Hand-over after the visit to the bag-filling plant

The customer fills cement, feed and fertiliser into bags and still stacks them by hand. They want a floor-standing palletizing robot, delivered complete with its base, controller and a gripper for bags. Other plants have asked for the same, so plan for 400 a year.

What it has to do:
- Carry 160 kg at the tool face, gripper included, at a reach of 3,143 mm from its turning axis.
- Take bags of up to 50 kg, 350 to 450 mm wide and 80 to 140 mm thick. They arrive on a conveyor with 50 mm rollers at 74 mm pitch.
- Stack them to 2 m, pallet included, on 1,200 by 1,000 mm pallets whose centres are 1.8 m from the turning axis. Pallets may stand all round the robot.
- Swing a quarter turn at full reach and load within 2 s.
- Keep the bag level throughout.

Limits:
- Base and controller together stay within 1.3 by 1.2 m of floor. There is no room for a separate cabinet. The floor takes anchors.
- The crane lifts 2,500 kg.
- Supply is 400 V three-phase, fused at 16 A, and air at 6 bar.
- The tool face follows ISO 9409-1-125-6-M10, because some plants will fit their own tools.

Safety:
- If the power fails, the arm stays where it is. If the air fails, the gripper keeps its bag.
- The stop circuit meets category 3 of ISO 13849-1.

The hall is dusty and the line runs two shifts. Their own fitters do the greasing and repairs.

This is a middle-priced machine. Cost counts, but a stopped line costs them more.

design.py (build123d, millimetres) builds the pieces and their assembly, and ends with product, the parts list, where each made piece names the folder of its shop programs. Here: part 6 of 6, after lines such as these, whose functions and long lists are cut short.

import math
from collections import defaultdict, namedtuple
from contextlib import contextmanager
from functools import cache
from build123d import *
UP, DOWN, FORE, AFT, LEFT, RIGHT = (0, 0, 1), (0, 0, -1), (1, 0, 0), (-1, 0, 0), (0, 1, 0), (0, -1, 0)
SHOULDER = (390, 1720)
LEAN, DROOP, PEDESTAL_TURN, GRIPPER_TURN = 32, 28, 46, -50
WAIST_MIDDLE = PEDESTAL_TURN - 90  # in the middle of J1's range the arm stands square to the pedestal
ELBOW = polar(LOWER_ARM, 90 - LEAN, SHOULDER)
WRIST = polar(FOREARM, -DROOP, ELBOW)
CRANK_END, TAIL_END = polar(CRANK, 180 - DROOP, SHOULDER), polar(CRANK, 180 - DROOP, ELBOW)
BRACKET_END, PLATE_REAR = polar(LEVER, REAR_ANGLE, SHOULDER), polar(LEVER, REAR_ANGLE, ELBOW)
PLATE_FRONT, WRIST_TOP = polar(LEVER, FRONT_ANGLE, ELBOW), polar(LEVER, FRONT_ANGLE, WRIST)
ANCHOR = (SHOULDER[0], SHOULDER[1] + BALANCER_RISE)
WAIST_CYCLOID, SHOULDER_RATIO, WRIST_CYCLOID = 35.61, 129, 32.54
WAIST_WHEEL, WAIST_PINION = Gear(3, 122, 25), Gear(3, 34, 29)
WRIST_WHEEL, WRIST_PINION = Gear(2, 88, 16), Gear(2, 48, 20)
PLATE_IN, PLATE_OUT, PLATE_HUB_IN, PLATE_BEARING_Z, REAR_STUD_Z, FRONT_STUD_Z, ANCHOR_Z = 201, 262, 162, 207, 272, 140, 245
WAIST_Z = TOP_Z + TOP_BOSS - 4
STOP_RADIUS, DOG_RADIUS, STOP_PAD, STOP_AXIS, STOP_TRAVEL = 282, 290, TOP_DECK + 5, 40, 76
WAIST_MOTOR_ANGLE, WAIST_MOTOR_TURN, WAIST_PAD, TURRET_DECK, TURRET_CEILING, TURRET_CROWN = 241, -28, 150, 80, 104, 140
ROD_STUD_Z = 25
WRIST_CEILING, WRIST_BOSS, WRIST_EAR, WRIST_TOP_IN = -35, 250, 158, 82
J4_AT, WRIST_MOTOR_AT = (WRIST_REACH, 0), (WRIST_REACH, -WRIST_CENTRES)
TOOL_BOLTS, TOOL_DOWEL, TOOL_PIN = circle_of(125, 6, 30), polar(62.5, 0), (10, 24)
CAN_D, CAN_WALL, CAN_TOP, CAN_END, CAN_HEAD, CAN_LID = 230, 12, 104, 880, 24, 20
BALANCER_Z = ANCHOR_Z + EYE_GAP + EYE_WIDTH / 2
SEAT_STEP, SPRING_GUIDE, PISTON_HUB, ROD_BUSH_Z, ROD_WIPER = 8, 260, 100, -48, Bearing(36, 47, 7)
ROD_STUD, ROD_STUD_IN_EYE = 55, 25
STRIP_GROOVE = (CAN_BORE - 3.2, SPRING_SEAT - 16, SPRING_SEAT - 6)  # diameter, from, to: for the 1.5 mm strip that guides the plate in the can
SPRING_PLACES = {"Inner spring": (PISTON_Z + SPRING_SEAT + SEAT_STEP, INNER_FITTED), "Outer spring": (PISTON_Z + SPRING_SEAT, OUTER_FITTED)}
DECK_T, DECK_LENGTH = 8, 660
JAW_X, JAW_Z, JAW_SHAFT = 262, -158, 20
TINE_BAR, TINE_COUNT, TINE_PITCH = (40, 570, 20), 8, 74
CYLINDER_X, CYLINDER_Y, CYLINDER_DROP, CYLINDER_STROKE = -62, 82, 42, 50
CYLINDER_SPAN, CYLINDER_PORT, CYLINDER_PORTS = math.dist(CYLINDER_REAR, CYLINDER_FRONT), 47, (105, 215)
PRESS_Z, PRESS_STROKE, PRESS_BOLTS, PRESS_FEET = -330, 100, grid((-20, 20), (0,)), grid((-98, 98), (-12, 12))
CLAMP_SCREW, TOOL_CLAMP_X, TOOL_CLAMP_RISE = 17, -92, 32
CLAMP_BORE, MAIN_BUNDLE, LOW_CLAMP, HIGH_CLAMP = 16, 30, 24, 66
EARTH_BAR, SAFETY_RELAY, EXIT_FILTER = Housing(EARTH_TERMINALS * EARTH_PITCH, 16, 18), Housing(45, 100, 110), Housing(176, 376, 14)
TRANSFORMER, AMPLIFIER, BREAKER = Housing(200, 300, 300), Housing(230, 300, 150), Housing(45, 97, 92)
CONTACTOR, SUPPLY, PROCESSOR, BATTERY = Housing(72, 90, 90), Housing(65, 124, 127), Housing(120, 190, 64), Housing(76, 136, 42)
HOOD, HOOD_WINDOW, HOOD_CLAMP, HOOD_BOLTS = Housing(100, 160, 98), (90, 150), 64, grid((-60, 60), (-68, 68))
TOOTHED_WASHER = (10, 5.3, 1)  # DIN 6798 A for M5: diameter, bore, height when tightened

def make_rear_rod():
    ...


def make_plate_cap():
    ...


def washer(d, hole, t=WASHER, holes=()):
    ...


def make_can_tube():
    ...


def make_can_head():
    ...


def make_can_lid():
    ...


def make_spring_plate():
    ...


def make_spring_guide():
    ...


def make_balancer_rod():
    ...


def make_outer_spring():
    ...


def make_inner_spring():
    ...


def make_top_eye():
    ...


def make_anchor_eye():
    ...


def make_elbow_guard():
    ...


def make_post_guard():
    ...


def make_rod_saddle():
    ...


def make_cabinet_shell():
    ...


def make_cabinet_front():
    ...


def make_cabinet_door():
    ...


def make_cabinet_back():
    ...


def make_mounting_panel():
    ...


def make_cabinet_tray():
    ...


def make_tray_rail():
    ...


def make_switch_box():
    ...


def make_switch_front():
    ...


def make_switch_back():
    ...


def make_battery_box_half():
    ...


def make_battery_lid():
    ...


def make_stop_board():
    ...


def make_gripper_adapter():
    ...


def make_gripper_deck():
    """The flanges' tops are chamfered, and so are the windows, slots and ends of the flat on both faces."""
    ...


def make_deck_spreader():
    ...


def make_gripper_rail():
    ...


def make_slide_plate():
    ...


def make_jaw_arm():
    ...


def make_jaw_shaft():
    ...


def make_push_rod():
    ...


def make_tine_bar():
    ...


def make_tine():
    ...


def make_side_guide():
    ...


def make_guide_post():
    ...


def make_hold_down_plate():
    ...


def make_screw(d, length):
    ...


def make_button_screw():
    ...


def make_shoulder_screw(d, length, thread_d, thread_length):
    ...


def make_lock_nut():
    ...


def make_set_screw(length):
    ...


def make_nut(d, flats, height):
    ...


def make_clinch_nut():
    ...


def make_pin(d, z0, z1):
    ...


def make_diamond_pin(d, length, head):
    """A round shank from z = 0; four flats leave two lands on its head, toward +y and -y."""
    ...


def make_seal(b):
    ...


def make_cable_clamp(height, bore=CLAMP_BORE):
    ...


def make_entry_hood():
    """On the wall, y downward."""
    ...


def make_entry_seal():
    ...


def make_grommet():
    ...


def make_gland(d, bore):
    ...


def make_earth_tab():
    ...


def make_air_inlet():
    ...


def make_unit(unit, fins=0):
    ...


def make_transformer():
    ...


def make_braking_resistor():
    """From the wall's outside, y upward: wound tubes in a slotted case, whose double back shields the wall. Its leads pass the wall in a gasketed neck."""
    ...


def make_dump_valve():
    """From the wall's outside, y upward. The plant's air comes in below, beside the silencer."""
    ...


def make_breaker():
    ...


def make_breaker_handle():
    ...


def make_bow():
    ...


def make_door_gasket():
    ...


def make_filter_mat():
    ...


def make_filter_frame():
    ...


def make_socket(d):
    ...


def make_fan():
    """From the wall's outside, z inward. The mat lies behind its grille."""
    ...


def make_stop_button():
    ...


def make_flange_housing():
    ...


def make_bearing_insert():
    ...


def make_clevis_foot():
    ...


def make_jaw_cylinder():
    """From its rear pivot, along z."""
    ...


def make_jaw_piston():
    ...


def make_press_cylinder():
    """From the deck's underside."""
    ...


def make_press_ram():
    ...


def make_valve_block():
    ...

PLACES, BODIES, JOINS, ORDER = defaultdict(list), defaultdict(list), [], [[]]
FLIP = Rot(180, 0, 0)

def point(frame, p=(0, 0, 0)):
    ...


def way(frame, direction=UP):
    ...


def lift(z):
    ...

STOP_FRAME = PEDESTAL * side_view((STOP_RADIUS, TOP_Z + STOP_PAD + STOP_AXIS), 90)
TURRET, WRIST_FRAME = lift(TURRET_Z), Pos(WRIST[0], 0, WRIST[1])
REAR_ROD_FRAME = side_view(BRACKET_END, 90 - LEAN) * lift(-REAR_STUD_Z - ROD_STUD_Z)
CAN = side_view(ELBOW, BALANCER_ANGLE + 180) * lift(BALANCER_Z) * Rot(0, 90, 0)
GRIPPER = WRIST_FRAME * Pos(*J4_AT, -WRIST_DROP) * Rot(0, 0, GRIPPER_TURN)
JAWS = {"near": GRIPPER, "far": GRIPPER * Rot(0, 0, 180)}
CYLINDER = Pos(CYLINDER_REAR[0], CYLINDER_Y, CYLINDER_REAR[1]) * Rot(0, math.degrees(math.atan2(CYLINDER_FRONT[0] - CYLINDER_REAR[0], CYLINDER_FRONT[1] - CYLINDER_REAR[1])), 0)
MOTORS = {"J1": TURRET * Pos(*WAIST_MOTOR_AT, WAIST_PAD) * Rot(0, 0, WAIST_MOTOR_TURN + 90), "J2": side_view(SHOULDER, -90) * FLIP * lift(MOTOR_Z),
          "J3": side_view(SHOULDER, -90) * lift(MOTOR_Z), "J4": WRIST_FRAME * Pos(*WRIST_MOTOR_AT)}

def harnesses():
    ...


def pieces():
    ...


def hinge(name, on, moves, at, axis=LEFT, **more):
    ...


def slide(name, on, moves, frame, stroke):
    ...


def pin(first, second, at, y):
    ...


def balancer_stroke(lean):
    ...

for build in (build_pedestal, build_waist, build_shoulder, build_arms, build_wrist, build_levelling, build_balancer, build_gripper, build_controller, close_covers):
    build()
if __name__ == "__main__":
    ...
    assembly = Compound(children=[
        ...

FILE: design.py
        *[place * piece for piece in [make_plate_cap()] for place in PLACES["Plate cap"]],  # Plate cap
        PLACES["Rear rod"][0] * make_rear_rod(),  # Rear rod-1
        *[place * piece for piece in [make_rod_saddle()] for place in PLACES["Rod saddle"]],  # Rod saddle
        *[place * piece for piece in [make_cable_clamp(LOW_CLAMP)] for place in PLACES["Low clamp"]],  # Low clamp
        PLACES["Can head"][0] * make_can_head(),  # Can head-1
        PLACES["Top eye"][0] * make_top_eye(),  # Top eye-1
        PLACES["Screw M20x60"][0] * make_screw(20, 60),  # Screw M20x60-1
        PLACES["Can tube"][0] * make_can_tube(),  # Can tube-1
        PLACES["Balancer rod"][0] * make_balancer_rod(),  # Balancer rod-1
        PLACES["Spring plate"][0] * make_spring_plate(),  # Spring plate-1
        PLACES["Screw M20x50"][0] * make_screw(20, 50),  # Screw M20x50-1
        PLACES["Guide strip"][0] * washer(STRIP_GROOVE[0] + 3, STRIP_GROOVE[0], STRIP_GROOVE[2] - STRIP_GROOVE[1]),  # Guide strip-1
        PLACES["Spring guide"][0] * make_spring_guide(),  # Spring guide-1
        PLACES["Inner spring"][0] * make_inner_spring(),  # Inner spring-1
        PLACES["Outer spring"][0] * make_outer_spring(),  # Outer spring-1
        PLACES["Can lid"][0] * make_can_lid(),  # Can lid-1
        PLACES["Rod bush"][0] * washer(44, 36, 60),  # Rod bush-1
        PLACES["Rod wiper"][0] * make_seal(ROD_WIPER),  # Rod wiper-1
        *[place * piece for piece in [make_screw(6, 35)] for place in PLACES["Screw M6x35"]],  # Screw M6x35
        PLACES["Rod stud"][0] * make_pin(20, -ROD_STUD, 0),  # Rod stud-1
        PLACES["Anchor eye"][0] * make_anchor_eye(),  # Anchor eye-1
        PLACES["Screw M12x30"][0] * make_screw(12, 30),  # Screw M12x30-1
        *[place * piece for piece in [make_screw(16, 20)] for place in PLACES["Screw M16x20"]],  # Screw M16x20
        PLACES["Gripper deck"][0] * make_gripper_deck(),  # Gripper deck-1
        *[place * piece for piece in [make_gripper_rail()] for place in PLACES["Gripper rail"]],  # Gripper rail
        *[place * piece for piece in [make_screw(8, 20)] for place in PLACES["Screw M8x20"]],  # Screw M8x20
        *[place * piece for piece in [make_clevis_foot()] for place in PLACES["Clevis foot"]],  # Clevis foot
        *[place * piece for piece in [make_screw(8, 16)] for place in PLACES["Screw M8x16"]],  # Screw M8x16
        *[place * piece for piece in [make_guide_post()] for place in PLACES["Guide post"]],  # Guide post
        *[place * piece for piece in [washer(24, 8.4, 2)] for place in PLACES["Wide washer"]],  # Wide washer
        PLACES["Deck spreader"][0] * make_deck_spreader(),  # Deck spreader-1
        PLACES["Valve block"][0] * make_valve_block(),  # Valve block-1
        PLACES["Tool clamp"][0] * make_cable_clamp(TOOL_CLAMP_RISE, 12),  # Tool clamp-1
        PLACES["Screw M6x10"][0] * make_screw(6, 10),  # Screw M6x10-1
        PLACES["Gripper adapter"][0] * make_gripper_adapter(),  # Gripper adapter-1
        *[place * piece for piece in [make_pin(TOOL_PIN[0], 0, TOOL_PIN[1])] for place in PLACES["Tool dowel"]],  # Tool dowel
        PLACES["Tool diamond pin"][0] * make_diamond_pin(*TOOL_PIN, DECK_T),  # Tool diamond pin-1
        *[place * piece for piece in [washer(20, 10.5, 2)] for place in PLACES["Deck washer"]],  # Deck washer
        *[place * piece for piece in [make_screw(10, 80)] for place in PLACES["Screw M10x80"]],  # Screw M10x80
        *[place * piece for piece in [make_screw(10, 50)] for place in PLACES["Screw M10x50"]],  # Screw M10x50
        *[place * piece for piece in [make_jaw_cylinder()] for place in PLACES["Jaw cylinder"]],  # Jaw cylinder
        *[place * piece for piece in [make_jaw_piston()] for place in PLACES["Jaw piston"]],  # Jaw piston
        *[place * piece for piece in [make_shoulder_screw(12, 30, 10, 16)] for place in PLACES["Clevis screw"]],  # Clevis screw
        *[place * piece for piece in [make_lock_nut()] for place in PLACES["Clevis nut"]],  # Clevis nut
        *[place * piece for piece in [make_side_guide()] for place in PLACES["Side guide"]],  # Side guide
        *[place * piece for piece in [make_button_screw()] for place in PLACES["Guide screw"]],  # Guide screw
        PLACES["Press cylinder"][0] * make_press_cylinder(),  # Press cylinder-1
        PLACES["Press ram"][0] * make_press_ram(),  # Press ram-1
        PLACES["Hold-down plate"][0] * make_hold_down_plate(),  # Hold-down plate-1
        *[place * piece for piece in [make_screw(6, 14)] for place in PLACES["Screw M6x14"]],  # Screw M6x14
        *[place * piece for piece in [make_tine_bar()] for place in PLACES["Tine bar"]],  # Tine bar
        *[place * piece for piece in [make_jaw_arm()] for place in PLACES["Jaw arm"]],  # Jaw arm
        *[place * piece for piece in [make_tine()] for place in PLACES["Tine"]],  # Tine
        *[place * piece for piece in [make_nut(16, 24, 14.8)] for place in PLACES["Tine nut"]],  # Tine nut
        *[place * piece for piece in [make_jaw_shaft()] for place in PLACES["Jaw shaft"]],  # Jaw shaft
        *[place * piece for piece in [make_set_screw(12)] for place in PLACES["Set screw"]],  # Set screw
        *[place * piece for piece in [make_push_rod()] for place in PLACES["Push rod"]],  # Push rod
        *[place * piece for piece in [make_slide_plate()] for place in PLACES["Slide plate"]],  # Slide plate
        *[place * piece for piece in [make_flange_housing()] for place in PLACES["Flange housing"]],  # Flange housing
        *[place * piece for piece in [make_bearing_insert()] for place in PLACES["Bearing insert"]],  # Bearing insert
        *[place * piece for piece in [make_set_screw(6)] for place in PLACES["Insert screw"]],  # Insert screw
        *[place * piece for piece in [make_screw(10, 22)] for place in PLACES["Screw M10x22"]],  # Screw M10x22
        PLACES["Cabinet shell"][0] * make_cabinet_shell(),  # Cabinet shell-1
        *[place * piece for piece in [make_clinch_nut()] for place in PLACES["Clinch nut"]],  # Clinch nut
        *[place * piece for piece in [make_pin(5, 0, 12)] for place in PLACES["Clinch stud"]],  # Clinch stud
        *[place * piece for piece in [washer(10, 5.3, 1)] for place in PLACES["Earth washer"]],  # Earth washer
        *[place * piece for piece in [make_nut(5, 8, 4.7)] for place in PLACES["Stud nut"]],  # Stud nut
        PLACES["Cable entry"][0] * make_entry_hood(),  # Cable entry-1
        PLACES["Entry seal"][0] * make_entry_seal(),  # Entry seal-1

        PLACES["Wall clamp"][0] * make_cable_clamp(HOOD_CLAMP, MAIN_BUNDLE),  # Wall clamp-1
        PLACES["Dump valve"][0] * make_dump_valve(),  # Dump valve-1
        *[place * piece for piece in [make_grommet()] for place in PLACES["Roof grommet"]],  # Roof grommet
        PLACES["Switch box"][0] * make_switch_box(),  # Switch box-1
        PLACES["Switch back"][0] * make_switch_back(),  # Switch back-1
        *[place * piece for piece in [washer(*TOOTHED_WASHER)] for place in PLACES["Toothed washer"]],  # Toothed washer
        *[place * piece for piece in [make_screw(5, 10)] for place in PLACES["Screw M5x10"]],  # Screw M5x10
        *[place * piece for piece in [make_gland(12, 5)] for place in PLACES["Small gland"]],  # Small gland
        *[place * piece for piece in [make_nut(12, 17, 5)] for place in PLACES["Small gland nut"]],  # Small gland nut
        PLACES["Mains gland"][0] * make_gland(25, 11),  # Mains gland-1
        PLACES["Mains gland nut"][0] * make_nut(25, 30, 5),  # Mains gland nut-1
        PLACES["Gate gland"][0] * make_gland(16, 6.4),  # Gate gland-1
        PLACES["Gate gland nut"][0] * make_nut(16, 22, 5),  # Gate gland nut-1
        PLACES["Air inlet"][0] * make_air_inlet(),  # Air inlet-1
        PLACES["Air inlet nut"][0] * make_nut(14, 19, 5),  # Air inlet nut-1
        PLACES["Network socket"][0] * make_socket(20),  # Network socket-1
        PLACES["Network socket nut"][0] * make_nut(20, 24, 5),  # Network socket nut-1
        *[place * piece for piece in [make_socket(25)] for place in PLACES["Signal socket"]],  # Signal socket
        *[place * piece for piece in [make_nut(25, 30, 5)] for place in PLACES["Signal socket nut"]],  # Signal socket nut
        PLACES["Cabinet tray"][0] * make_cabinet_tray(),  # Cabinet tray-1
        *[place * piece for piece in [make_tray_rail()] for place in PLACES["Tray rail"]],  # Tray rail
        PLACES["Transformer"][0] * make_transformer(),  # Transformer-1
        *[place * piece for piece in [make_nut(8, 13, 6.8)] for place in PLACES["Transformer nut"]],  # Transformer nut
        PLACES["Servo amplifier"][0] * make_unit(AMPLIFIER, 14),  # Servo amplifier-1
        PLACES["Breaker"][0] * make_breaker(),  # Breaker-1
        PLACES["Earth bar"][0] * make_unit(EARTH_BAR),  # Earth bar-1
        *[place * piece for piece in [make_screw(5, 8)] for place in PLACES["Screw M5x8"]],  # Screw M5x8
        PLACES["Mounting panel"][0] * make_mounting_panel(),  # Mounting panel-1
        *[place * piece for piece in [washer(4.2, 3, 10)] for place in PLACES["Standoff"]],  # Standoff
        PLACES["Stop board"][0] * make_stop_board(),  # Stop board-1
        *[place * piece for piece in [make_screw(3, 8)] for place in PLACES["Screw M3x8"]],  # Screw M3x8
        *[place * piece for piece in [make_unit(CONTACTOR)] for place in PLACES["Contactor"]],  # Contactor
        PLACES["Safety relay"][0] * make_unit(SAFETY_RELAY),  # Safety relay-1
        PLACES["Power supply"][0] * make_unit(SUPPLY, 4),  # Power supply-1
        PLACES["Processor"][0] * make_unit(PROCESSOR),  # Processor-1
        PLACES["Cabinet back"][0] * make_cabinet_back(),  # Cabinet back-1
        PLACES["Fan"][0] * make_fan(),  # Fan-1
        PLACES["Cabinet front"][0] * make_cabinet_front(),  # Cabinet front-1
        PLACES["Braking resistor"][0] * make_braking_resistor(),  # Braking resistor-1
        PLACES["Stop button"][0] * make_stop_button(),  # Stop button-1
        PLACES["Stop button nut"][0] * make_nut(22, 27, 5),  # Stop button nut-1
        PLACES["Earth screw"][0] * make_screw(5, 10),  # Earth screw-1
        *[place * piece for piece in [make_battery_box_half()] for place in PLACES["Battery box half"]],  # Battery box half
        *[place * piece for piece in [make_battery_lid()] for place in PLACES["Battery lid"]],  # Battery lid
        PLACES["Battery holder"][0] * make_unit(BATTERY),  # Battery holder-1
        PLACES["Post guard"][0] * make_post_guard(),  # Post guard-1
        PLACES["Elbow guard"][0] * make_elbow_guard(),  # Elbow guard-1
        PLACES["Switch front"][0] * make_switch_front(),  # Switch front-1
        PLACES["Cabinet door"][0] * make_cabinet_door(),  # Cabinet door-1
        PLACES["Earth tab"][0] * make_earth_tab(),  # Earth tab-1
        PLACES["Filter frame"][0] * make_filter_frame(),  # Filter frame-1
        PLACES["Filter mat"][0] * make_filter_mat(),  # Filter mat-1
        PLACES["Door gasket"][0] * make_door_gasket(),  # Door gasket-1
        *[place * piece for piece in [make_bow()] for place in PLACES["Bow handle"]],  # Bow handle
        PLACES["Breaker handle"][0] * make_breaker_handle(),  # Breaker handle-1
        PLACES["Breaker handle nut"][0] * make_nut(22, 27, 5),  # Breaker handle nut-1
        *[place * piece for piece in [make_screw(5, 12)] for place in PLACES["Door screw"]],  # Door screw
    ])
    product = {
        "name": "Four-axis palletizing robot with fork gripper",
        "yearly": 400,
        "pieces": pieces(),
        "bodies": BODIES,
        "joins": JOINS,
        "joints": [
            hinge("J1", "pedestal", "turret", (0, 0, WAIST_Z + 60), UP, range=[WAIST_MIDDLE - 180, WAIST_MIDDLE + 180]),
            hinge("J2", "turret", "lower arm", (SHOULDER[0], 180, SHOULDER[1]), range=[-44 - LEAN, 100 - LEAN]),
            # The controller keeps lower arm and forearm 22 to 165 degrees apart; the flange reaches 3,143 mm at 165
            hinge("J3", "turret", "crank", (SHOULDER[0], -180, SHOULDER[1]), range=[-10 - DROOP, 126 - DROOP], after={"J2": 65 - LEAN, "J4": -GRIPPER_TURN}),
            hinge("elbow", "lower arm", "forearm", ELBOW),
            hinge("crank pin", "crank", "drive rod", CRANK_END),
            hinge("plate pivot", "forearm", "elbow plate", (ELBOW[0], PLATE_BEARING_Z + 20, ELBOW[1])),
            hinge("rear rod pivot", "turret", "rear rod", point(REAR_ROD_FRAME)),
            hinge("front rod pivot", "elbow plate", "front rod", (PLATE_FRONT[0], PLATE_IN + 28, PLATE_FRONT[1])),
            hinge("wrist pivot", "forearm", "wrist", WRIST),
            hinge("J4", "wrist", "gripper", point(GRIPPER, (0, 0, 50)), UP, range=[-270, 270]),
            hinge("balancer pivot", "forearm", "can", point(CAN)),
            slide("balancer", "can", "balancer rod", CAN * lift(CAN_END - 30), [balancer_stroke(0) - 1, balancer_stroke(100) + 1]),
            slide("J1 stop", "pedestal", "stop rider", STOP_FRAME, [-STOP_TRAVEL, STOP_TRAVEL]),
            hinge("J1 gear", "turret", "J1 gear", point(TURRET, (0, 0, TURRET_CEILING)), UP),
            hinge("J4 gear", "wrist", "J4 gear", point(WRIST_FRAME, (*J4_AT, WRIST_CEILING)), UP),
            *(hinge(f"{axis} rotor", body, f"{axis} rotor", point(MOTORS[axis]), along) for axis, body, along in (("J1", "turret", UP), ("J2", "turret", LEFT), ("J3", "turret", LEFT), ("J4", "wrist", UP))),
            *(joint for name, frame in JAWS.items() for joint in (
                hinge(f"{name} jaw", "gripper", f"{name} jaw", point(frame, (JAW_X, 0, JAW_Z)), way(frame, RIGHT)),
                hinge(f"{name} clevis", "gripper", f"{name} barrel", point(frame * CYLINDER), way(frame, RIGHT)),
                slide(f"{name} cylinder", f"{name} barrel", f"{name} piston", frame * CYLINDER * lift(200), [0, CYLINDER_STROKE]))),
            slide("hold-down", "gripper", "hold-down", GRIPPER * lift(PRESS_Z + 60) * FLIP, [0, PRESS_STROKE]),
        ],
        "loops": [
            pin("drive rod", "forearm", TAIL_END, 0), pin("rear rod", "elbow plate", PLATE_REAR, REAR_STUD_Z + ROD_STUD_Z),
            pin("front rod", "wrist", WRIST_TOP, FRONT_STUD_Z + ROD_STUD_Z), pin("balancer rod", "turret", ANCHOR, -BALANCER_Z),
            *({"between": [f"{name} piston", f"{name} jaw"], "at": point(frame * CYLINDER, (0, 0, CYLINDER_SPAN)), "axis": way(frame, RIGHT)} for name, frame in JAWS.items()),
        ],
        "followers": [{"joint": "J1 stop", "between": ["Stop rider-1", "Stop dog-1"], "pushed": True}],
        "stops": [
            *({"joint": "J1 stop", "at": at, "between": ["Stop rider-1", f"Ring buffer-{k}"]} for k, at in enumerate((STOP_TRAVEL, -STOP_TRAVEL), 1)),
            *({"joint": f"{name} cylinder", "at": at, "between": [f"Jaw piston-{k}", f"Jaw cylinder-{k}"]} for k, name in enumerate(JAWS, 1) for at in (0, CYLINDER_STROKE)),
            *({"joint": "hold-down", "at": at, "between": ["Press ram-1", "Press cylinder-1"]} for at in (0, PRESS_STROKE)),
        ],
        "couples": [
            {"follows": "J1 gear", "drive": "J1", "ratio": -WAIST_CYCLOID, "between": ["J1 input gear-1", "J1 eccentric shaft-1"], "unit": True},
            {"follows": "J1 rotor", "drive": "J1 gear", "ratio": -WAIST_WHEEL.teeth / WAIST_PINION.teeth, "between": ["J1 pinion-1", "J1 centre gear-1"]},
            {"follows": "J2 rotor", "drive": "J2", "ratio": SHOULDER_RATIO, "between": ["Shoulder input gear-1", "Shoulder eccentric shaft-1"], "unit": True},
            {"follows": "J3 rotor", "drive": "J3", "ratio": SHOULDER_RATIO, "between": ["Shoulder input gear-2", "Shoulder eccentric shaft-4"], "unit": True},
            {"follows": "J4 gear", "drive": "J4", "ratio": WRIST_CYCLOID, "between": ["J4 input gear-1", "J4 eccentric shaft-1"], "unit": True},
            {"follows": "J4 rotor", "drive": "J4 gear", "ratio": -WRIST_WHEEL.teeth / WRIST_PINION.teeth, "between": ["J4 pinion-1", "J4 centre gear-1"]},
        ],
        "springs": [{"copy": f"{name}-1", "from": ["balancer rod", point(CAN, (0, 0, z))], "to": ["can", point(CAN, (0, 0, z + length))]} for name, (z, length) in SPRING_PLACES.items()],
        # Rated: the motor's stall torque through its gearing at 80%, or the reducer's rating if less. Peak: what the reducer allows in acceleration.
        # The balancer's springs take so much of J2's load, also without power, that its brake holds one and a half times the rest.
        "drives": [
            {"joint": "J1", "by": ["Main motor stator-1", "Main motor rotor-1"], "rated": 3130, "peak": 7840, "speed": 130, "brake": True},
            {"joint": "J2", "by": ["Main motor stator-2", "Main motor rotor-2"], "rated": 4120, "peak": 11000, "speed": 130, "brake": True},
            {"joint": "J3", "by": ["Main motor stator-3", "Main motor rotor-3"], "rated": 4120, "peak": 11000, "speed": 135, "brake": True},
            {"joint": "J4", "by": ["Wrist motor stator-1", "Wrist motor rotor-1"], "rated": 490, "peak": 1225, "speed": 300, "brake": True},
            *({"joint": f"{name} cylinder", "by": [f"Jaw cylinder-{k}", f"Jaw piston-{k}"], "rated": 1500, "peak": 1680, "speed": 200} for k, name in enumerate(JAWS, 1)),
            {"joint": "hold-down", "by": ["Press cylinder-1", "Press ram-1"], "rated": 330, "peak": 360, "speed": 300},
        ],
        "tools": [{"on": "Tool flange-1", "at": point(GRIPPER), "payload_kg": 160}],
        "harnesses": harnesses(),
        "order": ORDER[0],
        "show": [
            {"move": {"J1": 45, "J2": 8, "J3": 14, "near cylinder": CYLINDER_STROKE, "far cylinder": CYLINDER_STROKE}, "seconds": 1.2},
            {"move": {"near cylinder": 0, "far cylinder": 0, "hold-down": 60}, "seconds": 0.5},
            {"move": {"J2": -14, "J3": -12}, "seconds": 0.8},
            {"move": {"J1": -45, "J4": 90}, "seconds": 1.2},
            {"move": {"J2": 20, "J3": 36}, "seconds": 1},
            {"move": {"near cylinder": CYLINDER_STROKE, "far cylinder": CYLINDER_STROKE, "hold-down": 0}, "seconds": 0.4},
            {"move": {"J1": 0, "J2": 0, "J3": 0, "J4": 0, "near cylinder": 0, "far cylinder": 0}, "seconds": 1.2},
        ],
        "carries": [{"on": [f"Tine-{k + 1}" for k in range(2 * TINE_COUNT)], "newtons": 500}],
        "spec": {"grams": 2015000, "volts": 400},
        "stands": False,
        "mounted": ["Floor plate-1"],
    }
